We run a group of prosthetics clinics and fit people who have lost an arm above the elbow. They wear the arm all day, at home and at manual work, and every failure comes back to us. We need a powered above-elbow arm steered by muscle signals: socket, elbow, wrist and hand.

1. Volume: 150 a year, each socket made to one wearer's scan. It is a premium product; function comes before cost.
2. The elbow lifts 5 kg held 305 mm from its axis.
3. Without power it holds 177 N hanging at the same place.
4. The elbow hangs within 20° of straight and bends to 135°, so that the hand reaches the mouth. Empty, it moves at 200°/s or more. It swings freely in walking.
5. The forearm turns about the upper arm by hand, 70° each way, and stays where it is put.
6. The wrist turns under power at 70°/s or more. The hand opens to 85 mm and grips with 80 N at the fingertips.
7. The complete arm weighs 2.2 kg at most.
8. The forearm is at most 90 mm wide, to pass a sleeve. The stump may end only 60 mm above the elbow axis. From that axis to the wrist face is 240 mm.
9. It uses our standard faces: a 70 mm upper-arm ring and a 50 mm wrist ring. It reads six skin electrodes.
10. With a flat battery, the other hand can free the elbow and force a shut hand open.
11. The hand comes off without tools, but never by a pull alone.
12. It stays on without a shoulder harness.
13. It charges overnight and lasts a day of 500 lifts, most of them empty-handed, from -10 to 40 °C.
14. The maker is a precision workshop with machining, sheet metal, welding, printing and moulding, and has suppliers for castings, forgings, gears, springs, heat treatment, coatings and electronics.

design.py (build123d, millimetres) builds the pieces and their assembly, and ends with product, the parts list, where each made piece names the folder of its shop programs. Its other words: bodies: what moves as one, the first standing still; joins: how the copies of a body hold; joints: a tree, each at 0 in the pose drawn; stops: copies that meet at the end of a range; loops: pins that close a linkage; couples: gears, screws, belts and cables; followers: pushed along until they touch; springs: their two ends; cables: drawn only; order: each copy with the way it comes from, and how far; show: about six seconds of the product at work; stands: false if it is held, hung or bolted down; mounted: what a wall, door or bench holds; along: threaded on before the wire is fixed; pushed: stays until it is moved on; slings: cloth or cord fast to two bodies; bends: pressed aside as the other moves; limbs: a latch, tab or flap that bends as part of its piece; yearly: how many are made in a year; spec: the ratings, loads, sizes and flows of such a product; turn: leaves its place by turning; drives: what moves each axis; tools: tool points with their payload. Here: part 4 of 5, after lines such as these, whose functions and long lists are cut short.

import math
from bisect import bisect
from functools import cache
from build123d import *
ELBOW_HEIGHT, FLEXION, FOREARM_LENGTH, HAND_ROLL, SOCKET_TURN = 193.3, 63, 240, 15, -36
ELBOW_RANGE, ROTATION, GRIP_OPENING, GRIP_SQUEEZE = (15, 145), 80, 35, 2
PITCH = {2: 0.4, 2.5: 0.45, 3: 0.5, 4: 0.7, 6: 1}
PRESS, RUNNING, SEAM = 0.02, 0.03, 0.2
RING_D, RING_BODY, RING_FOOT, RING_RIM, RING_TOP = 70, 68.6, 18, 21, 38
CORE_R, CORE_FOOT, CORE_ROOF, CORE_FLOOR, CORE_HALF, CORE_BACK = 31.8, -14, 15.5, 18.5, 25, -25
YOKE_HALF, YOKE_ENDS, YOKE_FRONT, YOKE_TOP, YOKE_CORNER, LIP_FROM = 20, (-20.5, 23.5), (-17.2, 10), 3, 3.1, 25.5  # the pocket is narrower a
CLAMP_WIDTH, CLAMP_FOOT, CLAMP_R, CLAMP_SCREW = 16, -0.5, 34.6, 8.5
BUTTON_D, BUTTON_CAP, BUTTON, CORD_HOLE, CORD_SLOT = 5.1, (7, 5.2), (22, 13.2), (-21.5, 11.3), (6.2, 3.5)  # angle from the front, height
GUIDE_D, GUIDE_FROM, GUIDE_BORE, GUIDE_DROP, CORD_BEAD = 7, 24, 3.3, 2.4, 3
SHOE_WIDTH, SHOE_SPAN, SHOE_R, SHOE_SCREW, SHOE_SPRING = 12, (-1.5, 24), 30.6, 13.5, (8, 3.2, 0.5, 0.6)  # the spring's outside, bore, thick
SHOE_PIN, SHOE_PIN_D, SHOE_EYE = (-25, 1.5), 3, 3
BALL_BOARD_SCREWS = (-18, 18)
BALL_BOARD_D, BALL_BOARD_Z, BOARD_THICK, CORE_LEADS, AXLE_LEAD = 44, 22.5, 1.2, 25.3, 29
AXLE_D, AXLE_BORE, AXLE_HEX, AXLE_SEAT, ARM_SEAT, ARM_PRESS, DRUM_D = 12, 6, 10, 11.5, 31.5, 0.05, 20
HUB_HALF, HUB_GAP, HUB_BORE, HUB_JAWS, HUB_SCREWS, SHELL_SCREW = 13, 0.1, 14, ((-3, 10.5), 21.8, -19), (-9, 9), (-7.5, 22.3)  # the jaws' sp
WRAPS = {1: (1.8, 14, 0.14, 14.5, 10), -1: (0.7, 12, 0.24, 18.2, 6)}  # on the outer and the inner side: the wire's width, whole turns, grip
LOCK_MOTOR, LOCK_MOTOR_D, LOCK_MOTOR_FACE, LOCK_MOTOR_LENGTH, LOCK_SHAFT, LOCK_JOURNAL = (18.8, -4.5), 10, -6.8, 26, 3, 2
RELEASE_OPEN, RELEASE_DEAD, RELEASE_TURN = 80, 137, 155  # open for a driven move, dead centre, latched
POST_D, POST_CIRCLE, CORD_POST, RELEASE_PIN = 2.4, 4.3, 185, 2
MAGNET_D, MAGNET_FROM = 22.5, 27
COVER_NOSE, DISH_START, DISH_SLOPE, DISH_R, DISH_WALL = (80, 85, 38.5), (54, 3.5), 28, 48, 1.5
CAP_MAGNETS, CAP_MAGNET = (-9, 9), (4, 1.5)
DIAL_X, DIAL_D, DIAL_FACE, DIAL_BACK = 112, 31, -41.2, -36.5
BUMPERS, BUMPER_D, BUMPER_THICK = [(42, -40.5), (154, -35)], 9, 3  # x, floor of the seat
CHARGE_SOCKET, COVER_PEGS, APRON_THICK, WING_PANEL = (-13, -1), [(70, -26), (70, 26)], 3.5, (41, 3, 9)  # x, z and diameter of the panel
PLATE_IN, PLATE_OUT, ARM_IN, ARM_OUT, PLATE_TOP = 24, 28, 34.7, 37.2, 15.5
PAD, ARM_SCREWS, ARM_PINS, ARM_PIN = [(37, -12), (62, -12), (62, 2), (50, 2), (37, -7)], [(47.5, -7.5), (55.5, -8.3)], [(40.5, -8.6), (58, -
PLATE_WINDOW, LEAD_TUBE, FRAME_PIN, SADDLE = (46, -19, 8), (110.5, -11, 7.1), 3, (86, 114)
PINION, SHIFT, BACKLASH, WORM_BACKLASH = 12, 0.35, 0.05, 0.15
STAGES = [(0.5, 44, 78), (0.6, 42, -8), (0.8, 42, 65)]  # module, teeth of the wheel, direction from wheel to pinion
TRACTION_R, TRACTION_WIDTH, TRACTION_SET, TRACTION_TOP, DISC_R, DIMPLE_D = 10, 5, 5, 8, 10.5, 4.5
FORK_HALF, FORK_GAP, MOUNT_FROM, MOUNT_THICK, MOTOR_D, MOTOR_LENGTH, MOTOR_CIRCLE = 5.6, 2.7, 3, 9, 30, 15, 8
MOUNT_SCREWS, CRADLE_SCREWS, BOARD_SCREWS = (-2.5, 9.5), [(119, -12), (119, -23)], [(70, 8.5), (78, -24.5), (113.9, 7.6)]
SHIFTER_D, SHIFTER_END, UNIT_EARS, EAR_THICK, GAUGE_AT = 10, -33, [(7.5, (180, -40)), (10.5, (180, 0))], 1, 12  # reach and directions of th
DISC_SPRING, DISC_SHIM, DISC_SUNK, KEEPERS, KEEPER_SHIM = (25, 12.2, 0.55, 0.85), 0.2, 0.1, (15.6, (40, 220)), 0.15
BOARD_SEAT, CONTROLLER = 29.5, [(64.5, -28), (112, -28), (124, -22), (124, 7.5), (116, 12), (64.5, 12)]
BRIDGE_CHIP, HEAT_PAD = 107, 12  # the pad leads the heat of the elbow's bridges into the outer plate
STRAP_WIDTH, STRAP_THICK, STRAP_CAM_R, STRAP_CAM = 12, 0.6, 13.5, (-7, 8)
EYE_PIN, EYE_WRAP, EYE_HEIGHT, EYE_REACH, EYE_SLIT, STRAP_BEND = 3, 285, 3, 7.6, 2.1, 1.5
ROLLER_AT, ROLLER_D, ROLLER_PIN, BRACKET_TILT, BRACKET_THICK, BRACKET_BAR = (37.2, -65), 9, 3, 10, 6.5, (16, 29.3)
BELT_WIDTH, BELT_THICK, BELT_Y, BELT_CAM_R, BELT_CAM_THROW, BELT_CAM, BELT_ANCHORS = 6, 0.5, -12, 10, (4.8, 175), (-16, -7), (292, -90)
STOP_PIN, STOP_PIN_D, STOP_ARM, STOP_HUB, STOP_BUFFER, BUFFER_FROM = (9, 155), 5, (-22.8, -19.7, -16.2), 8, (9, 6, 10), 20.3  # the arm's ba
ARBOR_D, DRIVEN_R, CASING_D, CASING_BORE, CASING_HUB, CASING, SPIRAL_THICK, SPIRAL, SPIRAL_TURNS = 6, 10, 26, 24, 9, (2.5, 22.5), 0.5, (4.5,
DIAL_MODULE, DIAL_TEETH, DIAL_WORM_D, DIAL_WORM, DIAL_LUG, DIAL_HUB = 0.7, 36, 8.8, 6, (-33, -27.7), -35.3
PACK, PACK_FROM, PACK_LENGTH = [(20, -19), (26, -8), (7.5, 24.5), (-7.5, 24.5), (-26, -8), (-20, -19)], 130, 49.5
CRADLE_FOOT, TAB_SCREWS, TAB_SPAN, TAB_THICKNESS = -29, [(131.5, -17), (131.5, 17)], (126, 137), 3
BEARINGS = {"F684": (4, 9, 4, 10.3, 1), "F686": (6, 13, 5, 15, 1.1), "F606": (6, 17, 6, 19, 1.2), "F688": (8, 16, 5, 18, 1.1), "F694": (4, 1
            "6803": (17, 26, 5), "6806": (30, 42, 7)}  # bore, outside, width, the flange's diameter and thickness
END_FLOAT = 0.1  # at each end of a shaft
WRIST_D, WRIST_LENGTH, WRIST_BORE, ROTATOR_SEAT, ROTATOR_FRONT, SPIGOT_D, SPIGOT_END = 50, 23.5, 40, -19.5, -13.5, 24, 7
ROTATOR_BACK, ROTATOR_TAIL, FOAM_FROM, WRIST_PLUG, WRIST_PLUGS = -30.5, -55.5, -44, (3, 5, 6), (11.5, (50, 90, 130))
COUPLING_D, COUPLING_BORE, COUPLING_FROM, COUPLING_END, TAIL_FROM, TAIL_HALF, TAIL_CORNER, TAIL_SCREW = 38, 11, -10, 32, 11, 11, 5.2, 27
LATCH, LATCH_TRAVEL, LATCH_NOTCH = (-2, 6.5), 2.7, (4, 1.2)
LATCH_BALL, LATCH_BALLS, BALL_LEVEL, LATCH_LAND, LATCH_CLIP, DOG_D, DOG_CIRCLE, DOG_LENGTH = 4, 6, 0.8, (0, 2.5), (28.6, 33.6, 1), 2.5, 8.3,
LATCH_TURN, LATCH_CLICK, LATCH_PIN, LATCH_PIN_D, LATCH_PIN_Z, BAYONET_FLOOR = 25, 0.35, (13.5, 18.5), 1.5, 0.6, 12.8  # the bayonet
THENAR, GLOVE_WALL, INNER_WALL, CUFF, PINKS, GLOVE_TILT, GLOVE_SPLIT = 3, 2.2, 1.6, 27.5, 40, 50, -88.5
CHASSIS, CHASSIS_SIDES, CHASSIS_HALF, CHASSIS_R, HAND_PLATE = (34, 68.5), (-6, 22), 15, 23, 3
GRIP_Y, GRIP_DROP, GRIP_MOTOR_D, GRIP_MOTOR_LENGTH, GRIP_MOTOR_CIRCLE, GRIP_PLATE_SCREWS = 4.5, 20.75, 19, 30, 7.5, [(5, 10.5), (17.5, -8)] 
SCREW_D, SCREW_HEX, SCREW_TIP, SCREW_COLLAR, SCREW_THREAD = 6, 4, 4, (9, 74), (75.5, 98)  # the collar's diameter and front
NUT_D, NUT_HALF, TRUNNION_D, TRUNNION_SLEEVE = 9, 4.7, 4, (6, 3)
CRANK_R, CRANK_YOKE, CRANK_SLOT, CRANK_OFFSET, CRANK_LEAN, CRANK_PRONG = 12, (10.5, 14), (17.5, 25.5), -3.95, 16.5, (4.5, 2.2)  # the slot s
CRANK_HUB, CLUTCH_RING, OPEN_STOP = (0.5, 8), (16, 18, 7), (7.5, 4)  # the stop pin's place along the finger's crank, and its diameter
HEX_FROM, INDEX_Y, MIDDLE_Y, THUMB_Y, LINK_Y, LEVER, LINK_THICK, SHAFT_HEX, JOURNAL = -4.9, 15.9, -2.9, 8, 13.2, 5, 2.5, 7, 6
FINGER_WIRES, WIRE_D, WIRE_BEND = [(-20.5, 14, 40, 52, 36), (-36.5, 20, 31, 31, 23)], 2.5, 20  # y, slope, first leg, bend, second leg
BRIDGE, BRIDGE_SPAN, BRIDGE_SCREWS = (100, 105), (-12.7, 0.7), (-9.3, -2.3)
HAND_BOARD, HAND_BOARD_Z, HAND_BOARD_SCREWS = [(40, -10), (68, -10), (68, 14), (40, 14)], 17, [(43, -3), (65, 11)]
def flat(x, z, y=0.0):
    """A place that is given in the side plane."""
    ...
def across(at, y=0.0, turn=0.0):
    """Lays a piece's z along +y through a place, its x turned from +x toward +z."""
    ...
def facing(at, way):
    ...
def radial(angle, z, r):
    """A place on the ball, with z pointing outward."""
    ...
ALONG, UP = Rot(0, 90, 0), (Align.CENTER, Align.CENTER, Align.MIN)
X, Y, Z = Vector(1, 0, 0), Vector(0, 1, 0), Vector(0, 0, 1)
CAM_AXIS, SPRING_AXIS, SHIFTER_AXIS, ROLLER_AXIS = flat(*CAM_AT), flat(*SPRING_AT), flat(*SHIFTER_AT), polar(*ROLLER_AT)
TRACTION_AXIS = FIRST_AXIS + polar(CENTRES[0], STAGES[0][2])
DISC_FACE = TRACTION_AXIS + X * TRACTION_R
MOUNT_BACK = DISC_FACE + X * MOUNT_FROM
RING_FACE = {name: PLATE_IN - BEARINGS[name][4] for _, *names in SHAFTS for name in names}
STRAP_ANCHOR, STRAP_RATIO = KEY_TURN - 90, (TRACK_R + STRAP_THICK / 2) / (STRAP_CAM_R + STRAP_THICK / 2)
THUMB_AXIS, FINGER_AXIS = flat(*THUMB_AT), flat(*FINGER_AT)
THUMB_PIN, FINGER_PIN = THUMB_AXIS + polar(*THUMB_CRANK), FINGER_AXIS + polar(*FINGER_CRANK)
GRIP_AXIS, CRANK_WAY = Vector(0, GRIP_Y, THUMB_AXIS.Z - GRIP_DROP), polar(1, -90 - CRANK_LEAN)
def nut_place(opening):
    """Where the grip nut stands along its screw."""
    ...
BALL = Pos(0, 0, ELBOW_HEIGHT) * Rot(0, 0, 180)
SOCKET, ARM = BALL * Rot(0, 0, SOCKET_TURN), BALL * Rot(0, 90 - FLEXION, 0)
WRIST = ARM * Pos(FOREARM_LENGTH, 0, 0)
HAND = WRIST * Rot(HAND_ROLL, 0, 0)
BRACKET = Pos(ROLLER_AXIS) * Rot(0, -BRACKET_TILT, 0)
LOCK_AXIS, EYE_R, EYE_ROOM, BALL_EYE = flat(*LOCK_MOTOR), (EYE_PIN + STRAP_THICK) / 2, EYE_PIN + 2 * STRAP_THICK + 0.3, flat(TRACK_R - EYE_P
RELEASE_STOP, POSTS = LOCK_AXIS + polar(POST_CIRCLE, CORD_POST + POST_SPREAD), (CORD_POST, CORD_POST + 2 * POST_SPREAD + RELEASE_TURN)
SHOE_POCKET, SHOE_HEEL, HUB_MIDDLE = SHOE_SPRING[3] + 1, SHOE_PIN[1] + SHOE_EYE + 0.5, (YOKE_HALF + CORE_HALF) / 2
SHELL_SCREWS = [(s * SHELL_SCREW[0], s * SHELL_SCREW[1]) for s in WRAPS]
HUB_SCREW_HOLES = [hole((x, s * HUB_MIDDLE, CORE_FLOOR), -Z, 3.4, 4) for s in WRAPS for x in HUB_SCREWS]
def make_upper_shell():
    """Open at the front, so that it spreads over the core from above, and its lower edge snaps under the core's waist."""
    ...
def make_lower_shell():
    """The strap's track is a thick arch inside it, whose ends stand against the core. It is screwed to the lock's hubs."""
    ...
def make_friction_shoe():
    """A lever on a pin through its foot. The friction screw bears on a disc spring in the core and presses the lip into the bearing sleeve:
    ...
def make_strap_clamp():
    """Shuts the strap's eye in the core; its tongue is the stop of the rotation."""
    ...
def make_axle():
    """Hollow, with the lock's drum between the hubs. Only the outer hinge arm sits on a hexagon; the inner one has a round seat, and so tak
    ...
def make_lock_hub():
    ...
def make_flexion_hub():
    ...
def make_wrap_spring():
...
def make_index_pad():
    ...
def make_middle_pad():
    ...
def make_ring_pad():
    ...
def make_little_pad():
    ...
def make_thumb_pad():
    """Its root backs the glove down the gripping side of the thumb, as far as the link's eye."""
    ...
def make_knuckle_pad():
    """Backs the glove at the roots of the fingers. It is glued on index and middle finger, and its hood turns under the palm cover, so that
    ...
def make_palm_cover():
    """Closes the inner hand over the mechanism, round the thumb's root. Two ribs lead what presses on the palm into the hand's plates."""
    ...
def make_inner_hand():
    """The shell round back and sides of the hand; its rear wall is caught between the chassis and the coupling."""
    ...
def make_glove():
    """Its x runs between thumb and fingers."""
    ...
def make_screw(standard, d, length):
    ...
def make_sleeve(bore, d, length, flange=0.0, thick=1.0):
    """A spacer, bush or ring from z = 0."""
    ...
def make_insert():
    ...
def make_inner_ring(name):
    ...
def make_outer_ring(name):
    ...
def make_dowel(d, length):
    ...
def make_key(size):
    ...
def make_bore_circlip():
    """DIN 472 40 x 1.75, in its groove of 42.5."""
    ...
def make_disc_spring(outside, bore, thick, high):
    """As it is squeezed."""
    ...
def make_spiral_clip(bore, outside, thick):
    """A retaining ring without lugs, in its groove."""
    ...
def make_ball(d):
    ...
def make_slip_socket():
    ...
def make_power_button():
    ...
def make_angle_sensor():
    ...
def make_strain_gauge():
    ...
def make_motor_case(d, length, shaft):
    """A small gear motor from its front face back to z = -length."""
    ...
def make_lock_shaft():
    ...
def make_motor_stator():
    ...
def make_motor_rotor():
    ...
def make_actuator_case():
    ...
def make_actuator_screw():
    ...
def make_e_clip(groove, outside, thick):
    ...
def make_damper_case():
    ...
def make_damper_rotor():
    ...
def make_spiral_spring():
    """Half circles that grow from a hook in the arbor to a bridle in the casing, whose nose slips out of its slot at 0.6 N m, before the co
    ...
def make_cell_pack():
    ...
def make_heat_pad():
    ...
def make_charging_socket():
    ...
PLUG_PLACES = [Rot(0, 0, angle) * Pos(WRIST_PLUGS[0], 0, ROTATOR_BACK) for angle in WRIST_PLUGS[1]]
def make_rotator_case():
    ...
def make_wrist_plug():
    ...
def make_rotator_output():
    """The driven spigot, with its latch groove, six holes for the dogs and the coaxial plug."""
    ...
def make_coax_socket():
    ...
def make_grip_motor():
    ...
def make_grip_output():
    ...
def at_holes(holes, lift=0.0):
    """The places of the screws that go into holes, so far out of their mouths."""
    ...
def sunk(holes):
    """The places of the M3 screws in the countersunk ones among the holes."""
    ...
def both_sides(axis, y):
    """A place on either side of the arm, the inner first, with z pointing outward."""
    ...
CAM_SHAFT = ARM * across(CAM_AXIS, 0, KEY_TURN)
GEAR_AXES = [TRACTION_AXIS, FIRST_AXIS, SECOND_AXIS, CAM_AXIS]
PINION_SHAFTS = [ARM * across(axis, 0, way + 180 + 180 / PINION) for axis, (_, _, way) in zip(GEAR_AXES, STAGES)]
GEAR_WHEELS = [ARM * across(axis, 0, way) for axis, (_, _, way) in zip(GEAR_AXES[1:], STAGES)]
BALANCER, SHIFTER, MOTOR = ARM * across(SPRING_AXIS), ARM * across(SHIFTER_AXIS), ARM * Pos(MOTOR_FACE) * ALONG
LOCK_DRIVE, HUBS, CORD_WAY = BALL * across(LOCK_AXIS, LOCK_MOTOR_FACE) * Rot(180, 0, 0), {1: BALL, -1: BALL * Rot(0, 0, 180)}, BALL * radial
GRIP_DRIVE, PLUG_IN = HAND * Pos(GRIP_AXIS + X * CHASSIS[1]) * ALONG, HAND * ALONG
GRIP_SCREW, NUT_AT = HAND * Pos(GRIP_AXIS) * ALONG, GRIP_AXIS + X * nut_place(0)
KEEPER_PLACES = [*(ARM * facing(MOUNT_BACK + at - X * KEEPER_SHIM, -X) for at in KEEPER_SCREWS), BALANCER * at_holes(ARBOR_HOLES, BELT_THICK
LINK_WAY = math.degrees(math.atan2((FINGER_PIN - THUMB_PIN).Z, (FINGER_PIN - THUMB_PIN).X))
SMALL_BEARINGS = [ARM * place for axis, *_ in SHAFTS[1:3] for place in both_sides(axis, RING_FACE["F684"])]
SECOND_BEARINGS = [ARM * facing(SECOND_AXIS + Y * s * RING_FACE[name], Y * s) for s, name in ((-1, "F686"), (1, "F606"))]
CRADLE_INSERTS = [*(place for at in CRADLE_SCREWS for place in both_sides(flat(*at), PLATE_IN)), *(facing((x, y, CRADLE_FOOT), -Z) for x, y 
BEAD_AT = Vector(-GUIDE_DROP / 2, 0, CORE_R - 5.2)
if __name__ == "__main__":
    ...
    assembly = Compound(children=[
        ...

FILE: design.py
        BALL * make_upper_shell(),  # Upper shell-1
        BALL * make_lower_shell(),  # Lower shell-1
        *[BALL * facing((x, y, CORE_FOOT - 3), -Z) * make_screw("ISO4762", 2.5, 8) for x, y in SHELL_SCREWS],  # Ball shell screw
        BALL * make_friction_shoe(),  # Friction shoe-1
        BALL * across(flat(*SHOE_PIN), -12) * make_dowel(SHOE_PIN_D, 24),  # Shoe pin-1
        BALL * facing(flat(CORE_BACK + SHOE_POCKET, SHOE_SCREW), -X) * make_disc_spring(*SHOE_SPRING),  # Shoe spring-1
        BALL * facing(flat(CORE_BACK, SHOE_SCREW), X) * make_dowel(SHOE_SPRING[0], SHOE_POCKET - SHOE_SPRING[3]),  # Shoe disc-1
        BALL * facing((CORE_BACK - 5, 0, SHOE_SCREW), -X) * make_screw("ISO4026", 4, 5),  # Friction screw-1
        BALL * make_strap_clamp(),  # Strap clamp-1
        BALL * radial(0, CLAMP_SCREW, CLAMP_R - 0.2) * make_screw("DIN7991", 4, 12),  # Clamp screw-1
        CORD_WAY * make_cord_guide(),  # Cord guide-1
        CORD_WAY * Pos(BEAD_AT) * make_sleeve(0.8, CORD_BEAD, CORD_BEAD),  # Cord bead-1
        BALL * radial(*BUTTON, CORE_R + 0.05) * make_power_button(),  # Power button-1
        HUBS[1] * make_lock_hub(),  # Lock hub-1
        HUBS[-1] * make_flexion_hub(),  # Flexion hub-1
        HUBS[1] * across(Vector(), WRAPS[1][3] + 0.2) * make_sleeve(AXLE_D, HUB_BORE, WRAPS[1][4]),  # Outer elbow bush-1
        HUBS[-1] * across(Vector(), WRAPS[-1][3] + 0.2) * make_sleeve(AXLE_D, HUB_BORE, WRAPS[-1][4]),  # Inner elbow bush-1
        *[BALL * place * make_screw("ISO4762", 3, 8) for place in at_holes(HUB_SCREW_HOLES)],  # Hub screw
        HUBS[1] * make_wrap_spring(),  # Wrap spring-1
        HUBS[-1] * make_flexion_spring(),  # Flexion spring-1
        LOCK_DRIVE * make_motor_case(LOCK_MOTOR_D, LOCK_MOTOR_LENGTH, LOCK_SHAFT),  # Lock motor-1
        LOCK_DRIVE * make_lock_shaft(),  # Lock motor shaft-1
        BALL * Pos(LOCK_AXIS) * make_release_cam(),  # Release cam-1
        BALL * across(RELEASE_STOP, YOKE_FRONT[0] - 5.4) * make_dowel(RELEASE_PIN, 8),  # Release pin-1
        BALL * across(BALL_EYE, -STRAP_WIDTH / 2) * make_dowel(EYE_PIN, STRAP_WIDTH),  # Strap pin-1
        *[BALL * facing((0, y, CORE_FLOOR + 1), -Z) * make_sleeve(3.2, 4.04, 4, 4.8) for y in (-CORE_LEADS, CORE_LEADS)],  # Core bush
        BALL * make_angle_sensor(),  # Angle sensor-1
        BALL * Pos(0, 0, BALL_BOARD_Z) * make_ball_board(),  # Ball board-1
        BALL * Pos(0, 0, BALL_BOARD_Z + BOARD_THICK) * make_slip_socket(),  # Slip socket-1
        *[BALL * Pos(0, y, CORE_FLOOR) * make_sleeve(2.2, 4, BALL_BOARD_Z - CORE_FLOOR) for y in BALL_BOARD_SCREWS],  # Ball board spacer
        *[BALL * Pos(0, y, BALL_BOARD_Z + BOARD_THICK) * make_screw("ISO7045", 2, 8) for y in BALL_BOARD_SCREWS],  # Ball board screw

        ARM * across(Vector()) * make_axle(),  # Axle-1
        ARM * facing(-Y * MAGNET_FROM, -Y) * make_sleeve(AXLE_D + 0.05, MAGNET_D, 2.5),  # Magnet ring-1
        ARM * Pos(0, AXLE_LEAD, AXLE_BORE / 2 - 0.2) * make_sleeve(3, 4.04, 3),  # Axle bush-1
        ARM * make_outer_arm(),  # Outer arm-1
        ARM * make_inner_arm(),  # Inner arm-1
        *[ARM * place * make_screw("ISO10642", 3, 10) for s in (-1, 1) for place in sunk(hinge_arm_holes(s))],  # Arm screw
        *[ARM * facing(flat(*at, s * ARM_OUT), -Y * s) * make_dowel(ARM_PIN, 12) for s in (-1, 1) for at in ARM_PINS],  # Arm pin
        ARM * make_outer_plate(),  # Outer plate-1
        ARM * make_inner_plate(),  # Inner plate-1
        *[ARM * place * make_screw("ISO10642", 3, 10) for s in (-1, 1) for place in sunk(plate_holes(s))[:3]],  # Frame screw
        *[ARM * facing(at + Y * s * PLATE_OUT, -Y * s) * make_dowel(FRAME_PIN, 10) for s in (-1, 1) for at in FRAME_PINS],  # Frame pin
        ARM * across(flat(*LEAD_TUBE[:2]), -PLATE_OUT) * make_sleeve(6, LEAD_TUBE[2] - 0.1, 2 * PLATE_OUT),  # Lead tube-1
        ARM * BRACKET * make_roller_bracket(),  # Roller bracket-1
        ARM * BRACKET * Pos(GAUGE_AT, (BRACKET_GAP + BRACKET_FORK) / 2, BRACKET_THICK / 2) * make_strain_gauge(),  # Strain gauge-1
        ARM * across(ROLLER_AXIS, -10) * make_dowel(ROLLER_PIN, 20),  # Roller pin-1
        ARM * across(ROLLER_AXIS) * make_guide_roller(),  # Guide roller-1
        ARM * make_strap(),  # Lifter strap-1
        ARM * Pos(MOUNT_BACK) * make_motor_mount(),  # Motor mount-1
        MOTOR * make_motor_stator(),  # Elbow motor stator-1
        MOTOR * make_motor_rotor(),  # Elbow motor rotor-1
        *[ARM * Pos(MOUNT_BACK) * place * make_screw("ISO10642", 3, 6) for place in sunk(MOUNT_HOLES)],  # Motor screw
        ARM * Pos(MOUNT_BACK + X * (THRUST_DEPTH - DISC_SHIM)) * ALONG * make_sleeve(10, 25.8, DISC_SHIM),  # Disc shim-1
        ARM * Pos(DISC_FACE + X * DISC_SEAT[1]) * ALONG * make_disc_spring(*DISC_SPRING),  # Disc spring-1
        ARM * Pos(DISC_FACE + X * DISC_SEAT[0]) * ALONG * make_outer_ring("6803"),  # Disc bearing outer-1
        ARM * Pos(DISC_FACE + X * DISC_SEAT[0]) * ALONG * make_inner_ring("6803"),  # Disc bearing inner-1
        *[ARM * facing(MOUNT_BACK + at, -X) * make_sleeve(3.1, 6, KEEPER_SHIM) for at in KEEPER_SCREWS],  # Keeper shim
        *[place * make_sleeve(3.2, 9, 0.8) for place in KEEPER_PLACES],  # Keeper washer
        *[place * Pos(0, 0, 0.8) * make_screw("ISO7380", 3, 6) for place in KEEPER_PLACES],  # Keeper screw
        ARM * Pos(DISC_FACE) * ALONG * make_traction_disc(),  # Traction disc-1
        PINION_SHAFTS[0] * make_traction_shaft(),  # Traction shaft-1
        PINION_SHAFTS[0] * Pos(SLIDE_D / 2 - SLIDE_KEY[1] + RUNNING, 0, TRACTION_SET) * make_key(SLIDE_KEY),  # Slide key-1
        PINION_SHAFTS[0] * Pos(0, 0, TRACTION_SET) * make_traction_wheel(),  # Traction wheel-1
        ARM * Pos(0, TRACTION_SET, 0) * make_shift_fork(),  # Shift fork-1
        SHIFTER * make_actuator_case(),  # Ratio actuator-1
        SHIFTER * make_actuator_screw(),  # Ratio actuator screw-1
        SHIFTER * Pos(0, 0, TRACTION_TOP + FORK_HALF) * make_e_clip(2.3, 6, 0.6),  # Stop clip-1
        *[ARM * facing(at - Y * (PLATE_OUT + EAR_THICK), -Y) * make_screw("ISO7045", 2, 5) for at in UNIT_SCREWS],  # Unit screw
        PINION_SHAFTS[1] * make_first_shaft(),  # First shaft-1
        GEAR_WHEELS[0] * make_first_wheel(),  # First wheel-1
        PINION_SHAFTS[2] * make_second_shaft(),  # Second shaft-1
        GEAR_WHEELS[1] * make_second_wheel(),  # Second wheel-1
        CAM_SHAFT * make_cam_shaft(),  # Cam shaft-1
        CAM_SHAFT * Pos(WHEELS[2][2] / 2 - CAM_KEY[1], 0, 0) * make_key(CAM_KEY),  # Cam key-1
        CAM_SHAFT * make_output_wheel(),  # Output wheel-1
        CAM_SHAFT * make_strap_cam(),  # Strap cam-1
        ARM * across(CAM_EYE, -STRAP_WIDTH / 2) * make_dowel(EYE_PIN, STRAP_WIDTH),  # Strap pin-2
        CAM_SHAFT * Pos(on_cam(*STOP_PIN, STOP_ARM[1] + SEAM)) * make_dowel(STOP_PIN_D, 26),  # Stop pin-1
        ARM * Pos(CAM_AXIS) * make_stop_arm(),  # Stop arm-1
        ARM * BUFFER_SEAT * make_stop_buffer(),  # Stop buffer-1
        CAM_SHAFT * make_belt_cam(),  # Belt cam-1
        *[ARM * place * make_sleeve(WHEELS[2][2] + 0.1, SPACER_D, RING_FACE["F688"] - END_FLOAT - WHEELS[2][1]) for place in both_sides(CAM_AXIS, WHEELS[2][1])],  # Cam spacer
        *[ARM * place * make_outer_ring("F694") for place in both_sides(TRACTION_AXIS, RING_FACE["F694"])],  # Traction bearing outer
        *[ARM * place * make_inner_ring("F694") for place in both_sides(TRACTION_AXIS, RING_FACE["F694"])],  # Traction bearing inner
        *[place * make_outer_ring("F684") for place in SMALL_BEARINGS],  # Small bearing outer
        *[place * make_inner_ring("F684") for place in SMALL_BEARINGS],  # Small bearing inner

        SECOND_BEARINGS[0] * make_outer_ring("F686"),  # Middle bearing outer-1
        SECOND_BEARINGS[0] * make_inner_ring("F686"),  # Middle bearing inner-1
        SECOND_BEARINGS[1] * make_outer_ring("F606"),  # Large bearing outer-1
        SECOND_BEARINGS[1] * make_inner_ring("F606"),  # Large bearing inner-1
        *[ARM * place * make_outer_ring("F688") for place in both_sides(CAM_AXIS, RING_FACE["F688"])],  # Cam bearing outer
        *[ARM * place * make_inner_ring("F688") for place in both_sides(CAM_AXIS, RING_FACE["F688"])],  # Cam bearing inner
        ARM * Pos(0, BELT_Y, 0) * make_belt(),  # Balancer belt-1
        CAM_SHAFT * at_holes(BELT_CAM_HOLES, BELT_THICK)[1] * make_screw("ISO7380", 3, 4),  # Belt screw-1
        BALANCER * make_spring_arbor(),  # Spring arbor-1
        BALANCER * make_spiral_spring(),  # Spiral spring-1
        BALANCER * make_spring_casing(),  # Spring casing-1
        BALANCER * make_dial_wheel(),  # Dial wheel-1
        BALANCER * make_damper_case(),  # Damper-1
        BALANCER * make_damper_rotor(),  # Damper rotor-1
        ARM * Pos(DIAL_X, 0, SPRING_AXIS.Z) * Rot(0, 0, 180) * make_dial_worm(),  # Dial worm-1
        ARM * Pos(DIAL_X, 0, DIAL_LUG[0] - 0.8) * make_e_clip(DIAL_STEM, 11, 0.7),  # Dial clip-1
        ARM * Pos(DIAL_X, 0, DIAL_LUG[0]) * make_sleeve(6, 7, 5, 9),  # Dial bush-1
        ARM * Pos(DIAL_X, 0, DIAL_HUB - DIAL_RING[1]) * make_sleeve(DIAL_STEM - 0.04, DIAL_RING[0] + 0.08, DIAL_RING[1]),  # Dial ring-1
        ARM * Pos(DIAL_X, 0, 0) * make_dial(),  # Dial-1
        ARM * make_cradle(),  # Cradle-1
        *[ARM * place * make_insert() for place in CRADLE_INSERTS],  # Cradle insert
        *[ARM * place * make_screw("ISO10642", 3, 8) for s in (-1, 1) for place in sunk(plate_holes(s))[3:]],  # Cradle screw
        ARM * Pos(PACK_FROM, 0, 0) * make_cell_pack(),  # Cell pack-1
        ARM * across(X * BRIDGE_CHIP, PLATE_OUT) * make_heat_pad(),  # Heat pad-1
        ARM * across(Vector(), BOARD_SEAT) * make_controller_board(),  # Controller board-1
        *[ARM * facing(flat(x, z, BOARD_SEAT + BOARD_THICK), Y) * make_screw("ISO7045", 2, 6) for x, z in BOARD_SCREWS],  # Controller screw
        ARM * make_hollow_cover(),  # Hollow cover-1
        ARM * Pos(DISH_START[0], *CHARGE_SOCKET) * ALONG * make_charging_socket(),  # Charging socket-1
        ARM * make_forearm_shell(),  # Forearm shell-1
        *[ARM * place * Pos(0, 0, TAB_THICKNESS) * make_screw("ISO7380", 3, 8) for place in CRADLE_INSERTS[4:]],  # Shell screw
        ARM * make_underside_cover(),  # Underside cover-1
        ARM * facing(flat(*BUMPERS[0]) + Z * 2.6, -Z) * make_screw("ISO7380", 3, 12),  # Rear cover screw-1
        ARM * facing(flat(*BUMPERS[1]) + Z * 2.6, -Z) * make_screw("TAPPING", 2.9, 9.5),  # Front cover screw-1
        *[ARM * place * make_bumper() for place in (*(facing(flat(*at), -Z) for at in BUMPERS), *DISH_SEATS)],  # Bumper
        *[ARM * place * make_dowel(*CAP_MAGNET) for z in CAP_MAGNETS for place in both_sides(Z * z, ARM_OUT)],  # Cap magnet
        ARM * make_outer_cap(),  # Outer cap-1
        ARM * make_inner_cap(),  # Inner cap-1
        WRIST * ALONG * Pos(0, 0, FOAM_FROM) * make_foam_disc(),  # Foam disc-1
        WRIST * ALONG * make_wrist_ring(),  # Wrist ring-1
        WRIST * ALONG * make_rotator_case(),  # Rotator-1
        WRIST * ALONG * Pos(0, 0, ROTATOR_FRONT) * make_bore_circlip(),  # Rotator circlip-1
        *[WRIST * ALONG * place * make_wrist_plug() for place in PLUG_PLACES],  # Wrist plug
        WRIST * ALONG * Pos(0, 0, COUPLING_FROM) * make_outer_ring("6806"),  # Wrist bearing outer-1

        PLUG_IN * make_rotator_output(),  # Rotator output-1
        PLUG_IN * Pos(0, 0, COUPLING_FROM) * make_inner_ring("6806"),  # Wrist bearing inner-1
        PLUG_IN * make_wrist_coupling(),  # Wrist coupling-1
        PLUG_IN * make_lock_ring(),  # Lock ring-1
        *[PLUG_IN * facing(h["at"], h["along"]) * make_dowel(LATCH_PIN_D, LATCH_PIN[1] - LATCH_PIN[0]) for h in LOCK_RING_HOLES],  # Latch pin
        *[PLUG_IN * Pos(out * BALL_CIRCLE + Z * BALL_LEVEL) * make_ball(LATCH_BALL) for out in BALL_WAYS],  # Latch ball
        PLUG_IN * Pos(0, 0, LATCH_LAND[1]) * make_sleeve(31, 36.5, LATCH_FLOOR - LATCH_LAND[1]),  # Latch spring-1
        PLUG_IN * Pos(0, 0, WRIST_BEARING) * make_spiral_clip(*LATCH_CLIP),  # Latch clip-1
        *[PLUG_IN * Pos(0, s * DOG_CIRCLE, TAIL_FROM - SEAM - DOG_LENGTH) * make_dowel(DOG_D, DOG_LENGTH) for s in (-1, 1)],  # Dog
        *[PLUG_IN * place * make_screw("ISO10642", 3, 12) for place in sunk(COUPLING_HOLES)],  # Tail screw
        HAND * make_hand_chassis(),  # Hand chassis-1
        PLUG_IN * make_coax_socket(),  # Coaxial socket-1
        HAND * Pos(0, 0, HAND_BOARD_Z) * make_hand_board(),  # Hand board-1
        *[HAND * Pos(x, y, CHASSIS_HALF) * make_sleeve(2.2, 4, HAND_BOARD_Z - CHASSIS_HALF) for x, y in HAND_BOARD_SCREWS],  # Hand board spacer
        *[HAND * Pos(x, y, HAND_BOARD_Z + BOARD_THICK) * make_screw("ISO7045", 2, 6) for x, y in HAND_BOARD_SCREWS],  # Hand board screw
        GRIP_DRIVE * make_grip_motor(),  # Grip motor-1
        GRIP_DRIVE * make_grip_output(),  # Grip motor output-1
        HAND * make_grip_motor_plate(),  # Grip motor plate-1
        *[HAND * place * make_screw("ISO10642", 2, 6) for place in at_holes(GRIP_PLATE_HOLES[3:], -0.06)],  # Grip motor screw
        *[HAND * place * make_screw("ISO10642", 3, 8) for place in sunk(GRIP_PLATE_HOLES)],  # Grip plate screw
        HAND * facing(GRIP_AXIS + X * (GRIP_PLATE_FRONT + 1), -X) * make_sleeve(SCREW_D, BUSH_D, HAND_PLATE + 1, 10),  # Rear screw bush-1
        GRIP_SCREW * make_grip_screw(),  # Grip screw-1
        GRIP_SCREW * Pos(0, 0, SCREW_THREAD[1]) * make_sleeve(SCREW_TIP, 8, 1),  # Thrust washer-1
        HAND * across(NUT_AT, GRIP_Y) * make_grip_nut(),  # Grip nut-1
        *[HAND * Pos(0, GRIP_Y, 0) * place * make_sleeve(TRUNNION_D, *TRUNNION_SLEEVE) for place in both_sides(NUT_AT - Y * GRIP_Y, NUT_HALF)],  # Trunnion sleeve
        HAND * make_screw_bridge(),  # Screw bridge-1
        GRIP_SCREW * Pos(0, 0, BRIDGE[0] - 1) * make_sleeve(SCREW_TIP, 6, 6, 8),  # Front screw bush-1
        HAND * make_palm_plate(),  # Palm plate-1
        HAND * make_thumb_side_plate(),  # Thumb side plate-1
        *[HAND * place * make_screw("ISO10642", 3, 8) for s in (-1, 1) for place in sunk(hand_plate_holes(s))],  # Hand plate screw
        *[HAND * facing(axis + Y * (y - s), Y * s) * make_sleeve(JOURNAL, BUSH_D, HAND_PLATE + 1, 11) for y, s in zip(CHASSIS_SIDES, (-1, 1)) for axis in (THUMB_AXIS, FINGER_AXIS)],  # Pivot bush
        HAND * across(OPEN_PIN, PIVOT_ENDS[0] - 0.5) * make_dowel(OPEN_STOP[1], 35),  # Opening pin-1
        HAND * across(THUMB_AXIS) * make_thumb_shaft(),  # Thumb shaft-1
        HAND * across(THUMB_AXIS, GRIP_Y, -CRANK_LEAN) * make_grip_crank(),  # Grip crank-1
        HAND * across(THUMB_AXIS, (sum(CRANK_HUB) - CLUTCH_RING[2]) / 2) * make_sleeve(CLUTCH_RING[0] - 0.06, CLUTCH_RING[1] + 0.06, CLUTCH_RING[2]),  # Clutch ring-1
        HAND * across(THUMB_AXIS) * make_clutch_hub(),  # Clutch hub-1
        HAND * across(THUMB_AXIS, THUMB_Y) * make_thumb(),  # Thumb-1
        HAND * across(THUMB_AXIS, THUMB_Y + LEVER) * make_sleeve(8.2, 10, SHAFT_BODY[1] - THUMB_Y - LEVER),  # Thumb spacer-1
        HAND * across(FINGER_AXIS, MIDDLE_Y + LEVER) * make_sleeve(8.2, 10, INDEX_Y - MIDDLE_Y - LEVER),  # Finger spacer-1
        HAND * across(FINGER_AXIS, HEX_FROM) * make_sleeve(8.2, 10, MIDDLE_Y - HEX_FROM),  # Finger washer-1
        HAND * across(FINGER_AXIS) * make_finger_shaft(),  # Finger shaft-1
        *[HAND * across(FINGER_AXIS, y) * make_finger() for y in (INDEX_Y, MIDDLE_Y)],  # Finger
        HAND * Pos(FINGER_AXIS + Y * FINGER_WIRES[0][0]) * Rot(0, -FINGER_WIRES[0][1], 0) * make_ring_wire(),  # Ring finger wire-1
        HAND * Pos(FINGER_AXIS + Y * FINGER_WIRES[1][0]) * Rot(0, -FINGER_WIRES[1][1], 0) * make_little_wire(),  # Little finger wire-1
        *[HAND * across(at, y) * make_dowel(LINK_PIN, 8) for at, y in ((THUMB_PIN, THUMB_Y), (FINGER_PIN, INDEX_Y + LEVER - 8))],  # Link pin
        HAND * across(THUMB_PIN, LINK_Y, LINK_WAY) * make_link(),  # Link-1
        HAND * make_thumb_pad(),  # Thumb pad-1
        HAND * make_index_pad(),  # Index pad-1
        HAND * make_middle_pad(),  # Middle pad-1
        HAND * make_ring_pad(),  # Ring finger pad-1
        HAND * make_little_pad(),  # Little finger pad-1
        HAND * make_knuckle_pad(),  # Knuckle pad-1
        HAND * make_palm_cover(),  # Palm cover-1
        HAND * make_inner_hand(),  # Inner hand-1
        HAND * Rot(0, -GLOVE_TILT, 0) * make_glove(),  # Glove-1
    ])


def at(frame, *point):
    return list((frame * Pos(*point)).position)


def way(frame, *direction):
    return list(Vector(at(frame, *direction)) - frame.position)


def copies(name, *numbers):
    """Copies 1 to n of a piece, or those listed."""
    return [f"{name}-{k}" for k in (range(1, numbers[0] + 1) if len(numbers) == 1 else numbers)]


def named(text):
    """Copies from a list of names; a name without a number is its piece's only copy."""
    return [name if name[-1].isdigit() else name + "-1" for name in text.split(", ")]


def made(material, finish, *names, **more):
    return {name: {"folder": name.lower().replace(" ", "_"), "material": material, "finish": finish, **more} for name in names}


def bought(what, material, finish, **more):
    return {"bought": what, "material": material, "finish": finish, **more}


def thread(male, d, start, end, pitch=None):
    return {"male": male, "d": d, "pitch": pitch or PITCH[d], "from": list(start), "to": list(end)}


def joint(name, on, frame, point, axis, moves=None, **more):
    return {"name": name, "type": "hinge", "on": on, "moves": moves or name, "at": at(frame, point), "axis": way(frame, axis), **more}


def couple(follows, drive, pair, **more):
    return {"follows": follows, "drive": drive, "between": named(pair), **more}


def put(names, frame=None, direction=None, travel=40, **more):
    """A step of the assembly: names as for named(), a list of copies, or a group."""
    step = {"put": names if isinstance(names, list) else [names] if names[0] == "@" else named(names), **more}
    return {**step, "from": way(frame, direction), "travel": travel} if frame else step


def group(name, steps, *placing, **more):
    return [{"group": name, "steps": steps}, put("@" + name, *placing, **more)]


def tipward(knots):
    return (flat(*knots[-1][:2]) - flat(*knots[-2][:2])).normalized()


def bearings(name, *numbers):
    return [f"{name} bearing {ring}-{k}" for k in numbers for ring in ("outer", "inner")]


def lead(d, finish, *runs):
    """A cable through runs of (body, frame, points)."""
    points = [(body, Vector(at(frame, p))) for body, frame, *run in runs for p in run]
    ways = [(b - a).normalized() for (_, a), (_, b) in zip(points[:1] + points, points[1:] + points[-1:])]
    return {"d": d, "finish": finish, "through": [[body, list(p), list(w)] for (body, p), w in zip(points, ways)]}


SKIN, BLACK, ALUMINIUM, GEAR_STEEL = "#e8a58c plastic", "#1c1e20 anodised aluminium", "aluminium 6061-T6", "case-hardening steel 16MnCr5"
# Screws in metal are of class 10.9, and go in with thread locker.
SCREWS = {"Liner screw": "ISO7380 M4x5", "Ball shell screw": "ISO4762 M2.5x8", "Sleeve screw": "ISO4026 M2x5", "Friction screw": "ISO4026 M4x5", "Hub screw": "ISO4762 M3x8",
          "Ball board screw": "ISO7045 M2x8", "Arm screw": "ISO10642 M3x10", "Frame screw": "ISO10642 M3x10", "Motor screw": "ISO10642 M3x6", "Unit screw": "ISO7045 M2x5",
          "Keeper screw": "ISO7380 M3x6", "Belt screw": "ISO7380 M3x4", "Cradle screw": "ISO10642 M3x8", "Controller screw": "ISO7045 M2x6",
          "Shell screw": "ISO7380 M3x8", "Rear cover screw": "ISO7380 M3x12", "Front cover screw": "TAPPING 2.9x9.5", "Tail screw": "ISO10642 M3x12",
          "Hand board screw": "ISO7045 M2x6", "Hand plate screw": "ISO10642 M3x8", "Grip plate screw": "ISO10642 M3x8", "Grip motor screw": "ISO10642 M2x6", "Cradle insert": "INSERT M3x4", "Link pin": "ISO2338 4x8",
          "Shoe pin": "ISO2338 3x24", "Release pin": "ISO2338 2x8", "Strap pin": "ISO2338 3x12", "Frame pin": "ISO2338 3x10", "Arm pin": "ISO2338 4x12", "Dog": "ISO2338 2.5x8"}
UNITS = [("brushless outrunner motor 30 x 15, 11.1 V 50 W, 600 rpm/V, 72 mN m at 4.5 A, with Hall sensors", ("Elbow motor stator", 32), ("Elbow motor rotor", 20)),
         ("DC gear motor 10 x 27 with encoder and M3 lead screw on a thrust bearing, 6 V 0.4 A, 150 N, 2.5 mm/s", ("Ratio actuator", 12), ("Ratio actuator screw", 1)),
         ("coreless motor 10 x 26 with planetary gear 64:1 that turns back with 0.01 N m, 6 V 0.3 A, 0.1 N m", ("Lock motor", 11), ("Lock motor shaft", 0.8)),
         ("rotary silicone-oil damper 15 x 5, 30 mN m", ("Damper", 1.5), ("Damper rotor", 0.2)),
         ("electric wrist rotator with gear motor, latch spigot and coaxial plug, 7.2 V 1 A, 1.5 N m, 13.5 rpm", ("Rotator", 70), ("Rotator output", 26)),
         ("gear motor 19 x 30 with automatic two-speed planetary gear 3:1 and 66:1 and hexagon socket output, 7.2 V 2 A, 0.6 N m", ("Grip motor", 43), ("Grip motor output", 1))]
RINGS = {"Traction": "F694", "Small": "F684", "Middle": "F686", "Large": "F606", "Cam": "F688"}
GEAR_BODIES = ["traction shaft", "first shaft", "second shaft", "cam shaft"]
PLUG, BALL_PLUG, HAND_PLUG = (seat + BOARD_THICK + 0.9 for seat in (BOARD_SEAT, BALL_BOARD_Z, HAND_BOARD_Z))  # the level of the plugs on each board

product = {
    "name": "Myoelectric above-elbow arm with powered elbow, wrist rotator and hand",
    "yearly": 150,
    "pieces": {
        **made("PA12", "#e9f2ec paint", "Socket"),
        **made("silicone", "#555555 rubber", "Liner"),
        **made("silicone", "#d8958a rubber", "Glove"),
        **made("silicone", "#e8a58c rubber", "Short blank", "Long blank"),
        **made("rubber", "#e8a58c rubber", "Bumper"),
        **made("rubber NBR", "black rubber", "Stop buffer"),
        **made("foam", "grey foam", "Foam disc", "Slip foam"),
        **made("fabric", "#b9bcc8 fabric", "Pull tab"),
        **made("fabric", "#a89f92 fabric", "Lifter strap", "Balancer belt"),
        **made("PA12", SKIN, "Upper shell", "Lower shell", "Forearm shell", "Underside cover", "Hollow cover", "Outer cap", "Inner cap", "Dial", "Inner hand", "Connector disc",
               "Thumb pad", "Index pad", "Middle pad", "Ring finger pad", "Little finger pad", "Knuckle pad", "Palm cover"),
        **made("PA12", "black plastic", "Cradle", "Cord guide"),
        **made("PA12", "#b8bfb8 plastic", "Valve handle"),
        **made("acetal (POM)", "black plastic", "Valve tube"),
        **made("ABS", "#d08868 plastic", "Valve plug"),
        **made("acetal (POM)", "#c9b8b0 plastic", "Liner stud"),
        **made("acetal (POM)", "black plastic", "Bearing sleeve"),
        **made(ALUMINIUM, "aluminium", "Wrist ring", "Motor mount", "Spring casing"),
        **made("aluminium 7075-T6", "aluminium", "Socket ring", "Ball core", "Strap cam", "Belt cam", "Screw bridge", "Grip motor plate", "Palm plate", "Thumb side plate", "Finger", "Thumb"),
        **made("aluminium 7075-T6", BLACK, "Outer plate", "Inner plate", "Roller bracket"),
        **made("aluminium 7075-T6", "#e0a092 paint", "Strap clamp"),
        **made(ALUMINIUM, "#b98236 anodised aluminium", "Wrist coupling", "Lock ring"),
        **made(ALUMINIUM, BLACK, "Hand chassis"),
        **made(GEAR_STEEL, "steel", "Axle", "Lock hub", "Flexion hub", "Traction disc", "Traction wheel", "Traction shaft", "First shaft", "Second shaft", "First wheel", "Second wheel",
               "Output wheel", "Cam shaft"),
        **made("stainless steel 420", "blackened steel", "Outer arm", "Inner arm", "Stop arm"),
        **made("stainless steel 420", "stainless steel", "Link", "Thumb shaft", "Grip crank"),
        **made("stainless steel 303", "stainless steel", "Spring arbor", "Dial worm", "Finger shaft", "Clutch hub", "Grip screw"),
        **made("phosphor bronze", "bronze", "Friction shoe", "Guide roller", "Grip nut", "Release cam", "Dial wheel", "Shift fork"),
        **made("spring steel", "spring steel", "Wrap spring", "Flexion spring", flexible=True),
        **made("stainless steel 304", "stainless steel", "Ring finger wire", "Little finger wire"),
        **made("FR4", "green", "Controller board", "Ball board", "Hand board"),
        **{name: {"bought": what} for name, what in SCREWS.items()},
        **{name: bought(what, "steel", "steel", grams=grams) for what, *parts in UNITS for name, grams in parts},
        **{f"{name} bearing {ring}": bought("flanged ball bearing {}ZZ, {} x {} x {}".format(size, *BEARINGS[size]), "bearing steel 100Cr6", "steel")
           for name, size in RINGS.items() for ring in ("outer", "inner")},
        **{f"Disc bearing {ring}": {"bought": "BEARING 6803"} for ring in ("outer", "inner")},
        **{f"Wrist bearing {ring}": bought("ball bearing 6806-2RS, 30 x 42 x 7", "bearing steel 100Cr6", "steel", grams=12) for ring in ("outer", "inner")},
        "Liner screw": {"bought": SCREWS["Liner screw"], "finish": "stainless steel"},
        "O-ring": {"bought": "ORING 57x1.5"},
        "Valve ring": {"bought": "ORING 18x2"},
        "Cap magnet": {"bought": "MAGNET 4x1.5"},
        "Roller pin": bought("hardened dowel pin ISO 8734 3 x 20", "bearing steel 100Cr6", "steel"),
        "Stop pin": bought("hardened dowel pin ISO 8734 5 x 26", "bearing steel 100Cr6", "steel"),
        "Opening pin": bought("hardened dowel pin ISO 8734 4 x 35", "bearing steel 100Cr6", "steel"),
        "Latch ball": {"bought": "BALL 4"},
        "Latch pin": bought("coiled spring pin ISO 8750 1.5 x 5", "stainless spring steel 301", "stainless steel"),
        "Cord bead": bought("crimp bead 3 x 3 for a line of 0.8", "brass", "brass"),
        **{f"{name} elbow bush": bought(f"wrapped composite bush 12 x 14 x {WRAPS[s][4]}", "mild steel strip with sintered bronze and PTFE lining", "tin-plated steel") for name, s in (("Outer", 1), ("Inner", -1))},
        "Keeper washer": bought("wide washer ISO 7093 3.2 x 9 x 0.8", "stainless steel 304", "stainless steel"),
        "Keeper shim": bought("shim ring DIN 988 3 x 6 x 0.15", "spring steel", "steel"),
        "Shoe disc": bought("thrust disc 8 x 1, hardened", "bearing steel 100Cr6", "steel"),
        "Disc shim": bought("shim washer 10 x 25.8 x 0.2", "spring steel", "steel"),
        "Dial ring": bought("tolerance ring 5 x 6 x 3, slips at 0.7 N m", "stainless steel 304", "stainless steel"),
        "Clutch ring": bought("tolerance ring 16 x 18 x 7, slips at 18 N m", "stainless steel 304", "stainless steel", grams=1),
        "Clamp screw": bought("countersunk socket screw DIN 7991 M4x12", "stainless steel 304", "stainless steel", threads=[thread(True, 4, -2 * Z, -12 * Z)]),
        "Liner nut": bought("blind flanged sleeve nut M4, flange 12", "stainless steel 304", "stainless steel", threads=[thread(False, 4, -2.05 * Z, -5.95 * Z)]),
        "Electrode": bought("myoelectric skin electrode 27 x 18 x 9 with sealing lip for suction sockets and amplifier, 3.3 V", "ABS", "#c9b8a8 plastic", grams=4.5),
        "Input unit": bought("input unit for 6 electrodes and 2 switches, 3.3 V, with 3-pole plug", "ABS", "black plastic", grams=10),
        "Signal port": bought("sealed 3-pole pin header, pitch 2", "PBT-GF30", "black plastic", grams=0.2),
        "Slip plug": bought("coaxial plug 2.5, 3 poles, turns in its socket", "PBT-GF30", "black plastic", grams=0.5),
        "Slip socket": bought("coaxial socket 2.5, 3 slip contacts, with lead", "PBT-GF30", "black plastic", grams=0.4),
        "Wrist plug": bought("keyed plug, 2 or 3 poles, 3 A", "PBT-GF30", "black plastic", grams=0.2),
        "Power button": bought("sealed latching push button 5 mm with oval cap, 24 V 50 mA", "stainless steel 304", "chrome", grams=1),
        "Angle sensor": bought("magnetic encoder reader, absolute, 3.3 V", "PBT-GF30", "black plastic", grams=0.5),
        "Magnet ring": bought("magnetic encoder ring 12 x 22.5 x 2.5", "ferrite", "dark grey", grams=2.6),
        "Strain gauge": bought("foil strain gauge, full bridge, 1 kilohm", "PET", "#b87333 plastic", grams=0.05),
        "Cell pack": bought("lithium-ion battery 3S 11.1 V 1880 mAh with protection circuit and thermistor", "PVC", "blue plastic", grams=118),
        "Heat pad": bought("self-adhesive thermal gap pad 12 x 12 x 2, 5 W/m K", "silicone", "grey rubber", grams=0.8),
        "Charging socket": bought("DC charging socket 3.5 x 1 for an angled plug 16 long, 12.6 V 1 A", "PBT-GF30", "black plastic", grams=1),
        "Coaxial socket": bought("coaxial wrist socket, 4 slip contacts, 7.2 V 3 A", "PBT-GF30", "black plastic", grams=3),
        "Spiral spring": bought("spiral torsion spring 17 x 0.5, 9 turns, with a bridle that slips at 0.6 N m", "spring steel", "blackened steel"),
        "Disc spring": bought("disc spring 25 x 12.2 x 0.55, 1.55 high, 390 N", "spring steel", "blackened steel"),
        "Shoe spring": bought("disc spring 8 x 3.2 x 0.5, 0.7 high", "spring steel", "blackened steel"),
        "Latch spring": bought("wave spring 31 x 36.5, 9 long when free, 3 N/mm", "stainless spring steel 301", "stainless steel", grams=1.5),
        "Neck clip": bought("spiral retaining ring for a shaft of 59, 58 x 61.6 x 1", "stainless spring steel 301", "stainless steel", flexible=True),
        "Latch clip": bought("spiral retaining ring for a shaft of 30, 28.6 x 33.6 x 1", "stainless spring steel 301", "stainless steel", flexible=True),
        "Rotator circlip": bought("bore circlip DIN 472 40 x 1.75, groove 42.5 x 1.85", "spring steel", "stainless steel", flexible=True),
        "Stop clip": {"bought": "DIN6799 2.3"},
        "Dial clip": {"bought": "DIN6799 5"},
        "Slide key": bought("parallel key DIN6885 A 2 x 2 x 5, steel C45", "steel C45", "steel"),
        "Cam key": bought("parallel key DIN6885 A 3 x 3 x 32, steel 42CrMo4", "steel 42CrMo4", "steel"),
        "Cam spacer": bought("spacer sleeve 8.1 x 10.5 x 6.8", ALUMINIUM, "aluminium"),
        "Thumb spacer": bought("spacer sleeve 8.2 x 10 x 7.9", "PA6", "white plastic"),
        "Finger spacer": bought("spacer sleeve 8.2 x 10 x 13.8", "PA6", "white plastic"),
        "Finger washer": bought("spacer sleeve 8.2 x 10 x 2", "PA6", "white plastic"),
        **{name: bought(f"cable bush {size}", "PA6", "black plastic") for name, size in (("Core bush", "3.2 x 4 x 4"), ("Axle bush", "3 x 4 x 3"))},
        "Lead tube": bought("cable tube 6 x 7 x 56", "PA6", "black plastic"),
        "Ball board spacer": bought("spacer sleeve 2.2 x 4 x 4", "PA6", "white plastic"),
        "Hand board spacer": bought("spacer sleeve 2.2 x 4 x 2", "PA6", "white plastic"),
        "Pivot bush": bought("flanged plain bush 6 x 8 x 4", "sintered bronze", "bronze"),
        "Dial bush": bought("flanged plain bush 6 x 7 x 5", "sintered bronze", "bronze"),
        "Front screw bush": bought("flanged plain bush 4 x 6 x 6", "sintered bronze", "bronze"),
        "Rear screw bush": bought("flanged plain bush 6 x 8 x 4, flange 10", "sintered bronze", "bronze"),
        "Thrust washer": bought("hardened thrust washer 4 x 8 x 1", "bearing steel 100Cr6", "steel"),
        "Trunnion sleeve": bought("hardened bush 4 x 6 x 3", "bearing steel 100Cr6", "steel"),
    },
    "bodies": {
        "socket": named("Socket, Liner, Socket ring, Bearing sleeve") + copies("Sleeve screw", 3),
        "ball": named("Ball core, Neck clip, Upper shell, Lower shell, Friction shoe, Friction screw, Shoe pin, Shoe spring, Shoe disc, Strap clamp, Clamp screw, Strap pin, Power button, Cord guide, "
                      "Cord bead, Lock hub, Flexion hub, Outer elbow bush, Inner elbow bush, Wrap spring, Flexion spring, Lock motor, Release pin, Angle sensor, Ball board, Slip socket")
        + copies("Hub screw", 4) + [c for name in ("Ball shell screw", "Ball board spacer", "Ball board screw", "Core bush") for c in copies(name, 2)],
        "lock cam": named("Release cam, Lock motor shaft"),
        "forearm": named("Axle, Axle bush, Magnet ring, Outer arm, Inner arm, Outer plate, Inner plate, Roller bracket, Strain gauge, Roller pin, Lifter strap, Balancer belt, Spiral spring, "
                         "Motor mount, Elbow motor stator, Disc shim, Disc spring, Disc bearing outer, Stop arm, Stop buffer, Ratio actuator, Damper, Cradle, Cell pack, Heat pad, Controller board, Hollow cover, Charging socket, "
                         "Forearm shell, Underside cover, Rear cover screw, Front cover screw, Outer cap, Inner cap, Foam disc, Wrist ring, Rotator, Rotator circlip, Wrist bearing outer, "
                         "Middle bearing outer, Large bearing outer, Lead tube, Dial bush")
        + [c for name, count in {"Arm screw": 4, "Arm pin": 4, "Frame screw": 6, "Frame pin": 6, "Motor screw": 4, "Unit screw": 4, "Traction bearing outer": 2, "Small bearing outer": 4,
                                 "Keeper shim": 2, "Keeper washer": 2, "Keeper screw": 2, "Cam bearing outer": 2, "Cradle insert": 6, "Cradle screw": 4, "Controller screw": 3, "Shell screw": 2,
                                 "Bumper": 4, "Wrist plug": 3, "Cap magnet": 4}.items() for c in copies(name, count)],
        "roller": named("Guide roller"),
        "motor": named("Elbow motor rotor, Traction disc, Disc bearing inner"),
        "traction shaft": named("Traction shaft") + copies("Traction bearing inner", 2),
        "traction wheel": named("Traction wheel, Slide key"),

        "fork": named("Shift fork"),
        "ratio screw": named("Ratio actuator screw, Stop clip"),
        "first shaft": named("First shaft, First wheel") + copies("Small bearing inner", 1, 2),
        "second shaft": named("Second shaft, Second wheel, Middle bearing inner, Large bearing inner"),
        "cam shaft": named("Cam shaft, Cam key, Output wheel, Strap cam, Strap pin-2, Belt cam, Belt screw, Stop pin") + copies("Cam spacer", 2) + copies("Cam bearing inner", 2),
        "arbor": named("Spring arbor, Damper rotor, Keeper washer-3, Keeper screw-3") + copies("Small bearing inner", 3, 4),
        "casing": named("Spring casing, Dial wheel"),
        "dial": named("Dial, Dial ring, Dial worm, Dial clip"),
        "hand": named("Rotator output, Wrist coupling, Wrist bearing inner, Latch clip, Latch spring, Hand chassis, Coaxial socket, Hand board, Grip motor, Grip motor plate, Rear screw bush, Screw bridge, "
                      "Front screw bush, Palm plate, Thumb side plate, Opening pin, Palm cover, Inner hand, Glove")
        + [c for name, count in {"Latch ball": LATCH_BALLS, "Dog": 2, "Tail screw": 2, "Hand board spacer": 2, "Hand board screw": 2, "Grip motor screw": 2, "Grip plate screw": 2, "Hand plate screw": 9,
                                 "Pivot bush": 4}.items() for c in copies(name, count)],
        "latch": named("Lock ring") + copies("Latch pin", 2),
        "grip screw": named("Grip motor output, Grip screw, Thrust washer"),
        "grip nut": named("Grip nut") + copies("Trunnion sleeve", 2),
        "thumb": named("Thumb, Thumb shaft, Thumb spacer, Thumb pad, Grip crank, Clutch ring, Clutch hub, Link pin"),
        "fingers": named("Finger shaft, Finger spacer, Finger washer, Finger, Finger-2, Ring finger wire, Little finger wire, Link pin-2, Index pad, Middle pad, Ring finger pad, Little finger pad, Knuckle pad"),
        "link": named("Link"),
    },
    "joins": [
        *([*named(pair), "glue"] for pair in ("Socket, Socket ring", "Valve handle, Valve plug", "Pull tab, Valve handle", "Signal port, Connector disc", "Lock motor, Ball core",
                                              "Angle sensor, Flexion hub", "Cord guide, Ball core", "Power button, Ball core", "Magnet ring, Axle", "Strain gauge, Roller bracket", "Wrist ring, Forearm shell",
                                              "Bumper, Underside cover", "Bumper-2, Underside cover", "Bumper-3, Hollow cover", "Bumper-4, Hollow cover", "Stop buffer, Roller bracket", "Stop buffer, Stop arm",
                                              "Charging socket, Hollow cover", "Coaxial socket, Hand chassis",
                                              "Ring finger wire, Finger shaft", "Little finger wire, Finger shaft", "Slip foam, Connector disc", "Slip plug, Slip foam", "Slip socket, Ball board", "Slide key, Traction wheel", "Heat pad, Outer plate", "Lead tube, Inner plate", "Lead tube, Outer plate",
                                              "Thumb pad, Thumb", "Index pad, Finger", "Middle pad, Finger-2", "Ring finger pad, Ring finger wire", "Little finger pad, Little finger wire",
                                              "Knuckle pad, Finger", "Knuckle pad, Finger-2", "Palm cover, Palm plate")),
        *([*named(pair), "press"] for pair in ("Valve tube, Liner", "Valve ring, Valve tube", "Short blank, Connector disc", "Long blank, Connector disc", "Long blank-2, Connector disc",
                                               "Release pin, Ball core", "Shoe pin, Ball core", "Outer arm, Axle", "Inner arm, Axle", "Roller pin, Roller bracket", "Stop pin, Belt cam", "First wheel, First shaft", "Second wheel, Second shaft",
                                               "Traction disc, Disc bearing inner", "Dial ring, Dial", "Dial ring, Dial worm", "Foam disc, Rotator",
                                               "Front screw bush, Screw bridge", "Rear screw bush, Grip motor plate", "Link pin, Thumb", "Link pin-2, Finger", "Wrist bearing outer, Wrist ring", "Dog, Wrist coupling", "Dog-2, Wrist coupling",
                                               "Clutch ring, Clutch hub", "Clutch ring, Grip crank", "Opening pin, Palm plate", "Dial bush, Cradle", "Middle bearing outer, Inner plate", "Large bearing outer, Outer plate",
                                               "Core bush, Ball core", "Core bush-2, Ball core", "Axle bush, Axle", "Outer elbow bush, Lock hub", "Inner elbow bush, Flexion hub")),
        [*named("Input unit, Connector disc"), "press"],  # by the soft lip of its plug
        *([c, plate, "press"] for c, plate in zip(copies("Arm pin", 1, 3, 2, 4), 2 * named("Inner plate, Outer plate"))),
        *([c, part, "press"] for c, part in zip(copies("Frame pin", 6), 2 * named("Motor mount, Roller bracket, Roller bracket"))),
        *([c, "Lock ring-1", "press"] for c in copies("Latch pin", 2)),
        *([c, "Grip nut-1", "press"] for c in copies("Trunnion sleeve", 2)),
        *([c, "Rotator-1", "press"] for c in copies("Wrist plug", 3)),
        *([c, side + piece, how] for c, side in zip(copies("Cap magnet", 4), 2 * ("Inner", "Outer")) for piece, how in ((" cap-1", "glue"), (" arm-1", "magnet"))),
        *([c, "Liner-1", "press"] for c in copies("Electrode", 6)),
        *([c, "Cradle-1", "press"] for c in copies("Cradle insert", 6)),  # melted in
        *([c, plate, "press"] for name, count in (("Traction", 2), ("Small", 4), ("Cam", 2)) for c, plate in zip(copies(name + " bearing outer", count), 2 * named("Inner plate, Outer plate"))),
        *([c, plate, "press"] for c, plate in zip(copies("Pivot bush", 1, 3, 2, 4), 2 * named("Palm plate, Thumb side plate"))),
        *([*named(pair), "snap"] for pair in ("Connector disc, Socket ring", "Liner stud, Liner", "Upper shell, Ball core")),
    ],
    "joints": [
        joint("rotation", "socket", BALL, Z * RING_FOOT, Z, "ball", range=[-ROTATION, ROTATION], holds_by=named("Friction shoe, Bearing sleeve")),
        # The elbow alone bends to 145 degrees; this wearer's socket lands on the bumpers in the hollow at about 129, and the controller is set to stop there
        joint("elbow", "ball", BALL, Vector(), -Y, "forearm", range=[limit - FLEXION for limit in ELBOW_RANGE]),
        joint("lock", "ball", BALL, LOCK_AXIS, Y, "lock cam", range=[0, RELEASE_TURN]),
        joint("roller", "forearm", ARM, ROLLER_AXIS, Y),
        *(joint(name, "forearm", ARM, axis, Y) for name, axis in zip(GEAR_BODIES + ["ratio screw", "arbor", "casing"], GEAR_AXES + [SHIFTER_AXIS, SPRING_AXIS, SPRING_AXIS])),
        joint("motor", "forearm", ARM, DISC_FACE, X),
        joint("ratio", "forearm", ARM, SHIFTER_AXIS, Y, "fork", type="slide", range=[-TRACTION_SET, TRACTION_TOP - TRACTION_SET]),
        joint("traction wheel", "traction shaft", ARM, TRACTION_AXIS, Y, type="slide", range=[-TRACTION_SET, TRACTION_TOP - TRACTION_SET]),
        joint("dial", "forearm", ARM, flat(DIAL_X, DIAL_FACE), Z),
        joint("wrist", "forearm", WRIST, Vector(), X, "hand"),
        joint("latch", "hand", HAND, Vector(), X, type="turn-slide", range={"turn": [-LATCH_TURN, 0], "slide": [0, LATCH_TRAVEL]}, after={"latch.turn": -LATCH_TURN, "latch.slide": LATCH_CLICK}),
        joint("grip", "hand", HAND, THUMB_AXIS, -Y, "thumb", range=[-GRIP_SQUEEZE, GRIP_OPENING]),
        joint("grip screw", "hand", HAND, NUT_AT, X),
        joint("grip nut", "hand", HAND, NUT_AT, X, type="slide", range=[nut_place(opening) - NUT_AT.X for opening in (-GRIP_SQUEEZE, GRIP_OPENING)]),
        joint("link", "thumb", HAND, THUMB_PIN, Y),
        joint("fingers", "hand", HAND, FINGER_AXIS, Y),
    ],
    "stops": [{"joint": "elbow", "at": ELBOW_RANGE[0] - FLEXION, "between": named("Stop pin, Stop arm")},
              {"joint": "ratio", "at": -TRACTION_SET, "between": named("Shift fork, Ratio actuator")},
              {"joint": "ratio", "at": TRACTION_TOP - TRACTION_SET, "between": named("Shift fork, Stop clip")},
              *({"joint": "rotation", "at": limit, "between": named("Strap clamp, Socket ring")} for limit in (-ROTATION, ROTATION)),
              *({"joint": "lock", "at": limit, "between": named("Release cam, Release pin")} for limit in (0, RELEASE_TURN)),
              {"joint": "latch.slide", "at": 0, "between": named("Lock ring, Latch clip")},
              {"joint": "latch.slide", "at": LATCH_TRAVEL, "between": named("Lock ring, Wrist coupling")},
              *({"joint": "latch.turn", "at": limit, "between": named("Latch pin, Wrist coupling")} for limit in (0, -LATCH_TURN)),
              {"joint": "grip", "at": GRIP_OPENING, "between": named("Finger, Opening pin")}],
    "loops": [{"between": ["link", "fingers"], "at": at(HAND, FINGER_PIN), "axis": way(HAND, Y)},
              {"between": ["thumb", "grip nut"], "type": "slot", "along": way(HAND, CRANK_WAY), "at": at(HAND, NUT_AT), "axis": way(HAND, Y)}],
    # The glove stretches over its whole web as the hand opens
    "limbs": [{"name": "glove thumb", "of": "Glove-1", "box": [[88, -12, GLOVE_SPLIT], [190, 45, -10]], "at": at(HAND, THUMB_AXIS), "axis": way(HAND, -Y), "range": [-GRIP_SQUEEZE, GRIP_OPENING]},
              {"name": "glove fingers", "of": "Glove-1", "box": [[80, -60, -150], [190, 45, GLOVE_SPLIT]], "at": at(HAND, FINGER_AXIS), "axis": way(HAND, Y), "range": [-GRIP_SQUEEZE, GRIP_OPENING + 1]}],
    "followers": [{"joint": "traction wheel", "between": named("Traction wheel, Shift fork"), "pushed": True},
                  *({"joint": limb, "between": [limb, digit], "pushed": True} for limb, digit in (("glove thumb", "Thumb pad-1"), ("glove fingers", "Index pad-1")))],
    "couples": [
        {"follows": "cam shaft", "drive": "elbow", "ratio": STRAP_RATIO, "cable": True},
        *(couple(fast, slow, pair, ratio=-count / PINION) for fast, slow, pair, (_, count, _) in
          zip(GEAR_BODIES, GEAR_BODIES[1:], ("Traction shaft, First wheel", "First shaft, Second wheel", "Second shaft, Output wheel"), STAGES)),
        couple("motor", "traction shaft", "Traction disc, Traction wheel", ratio=-TRACTION_R / TRACTION_SET, friction=True),
        couple("ratio screw", "ratio", "Ratio actuator screw, Shift fork", ratio=-360 / PITCH[3]),
        {"follows": "arbor", "drive": "cam shaft", "ratio": (BELT_CAM_R + BELT_THICK / 2) / (DRIVEN_R + BELT_THICK / 2), "cable": True},
        couple("casing", "dial", "Dial wheel, Dial worm", ratio=1 / DIAL_TEETH),
        couple("grip screw", "grip nut", "Grip screw, Grip nut", ratio=-360 / PITCH[SCREW_D]),
    ],
    "slings": [["Lifter strap-1", "ball", "cam shaft"], ["Balancer belt-1", "cam shaft", "arbor"]],
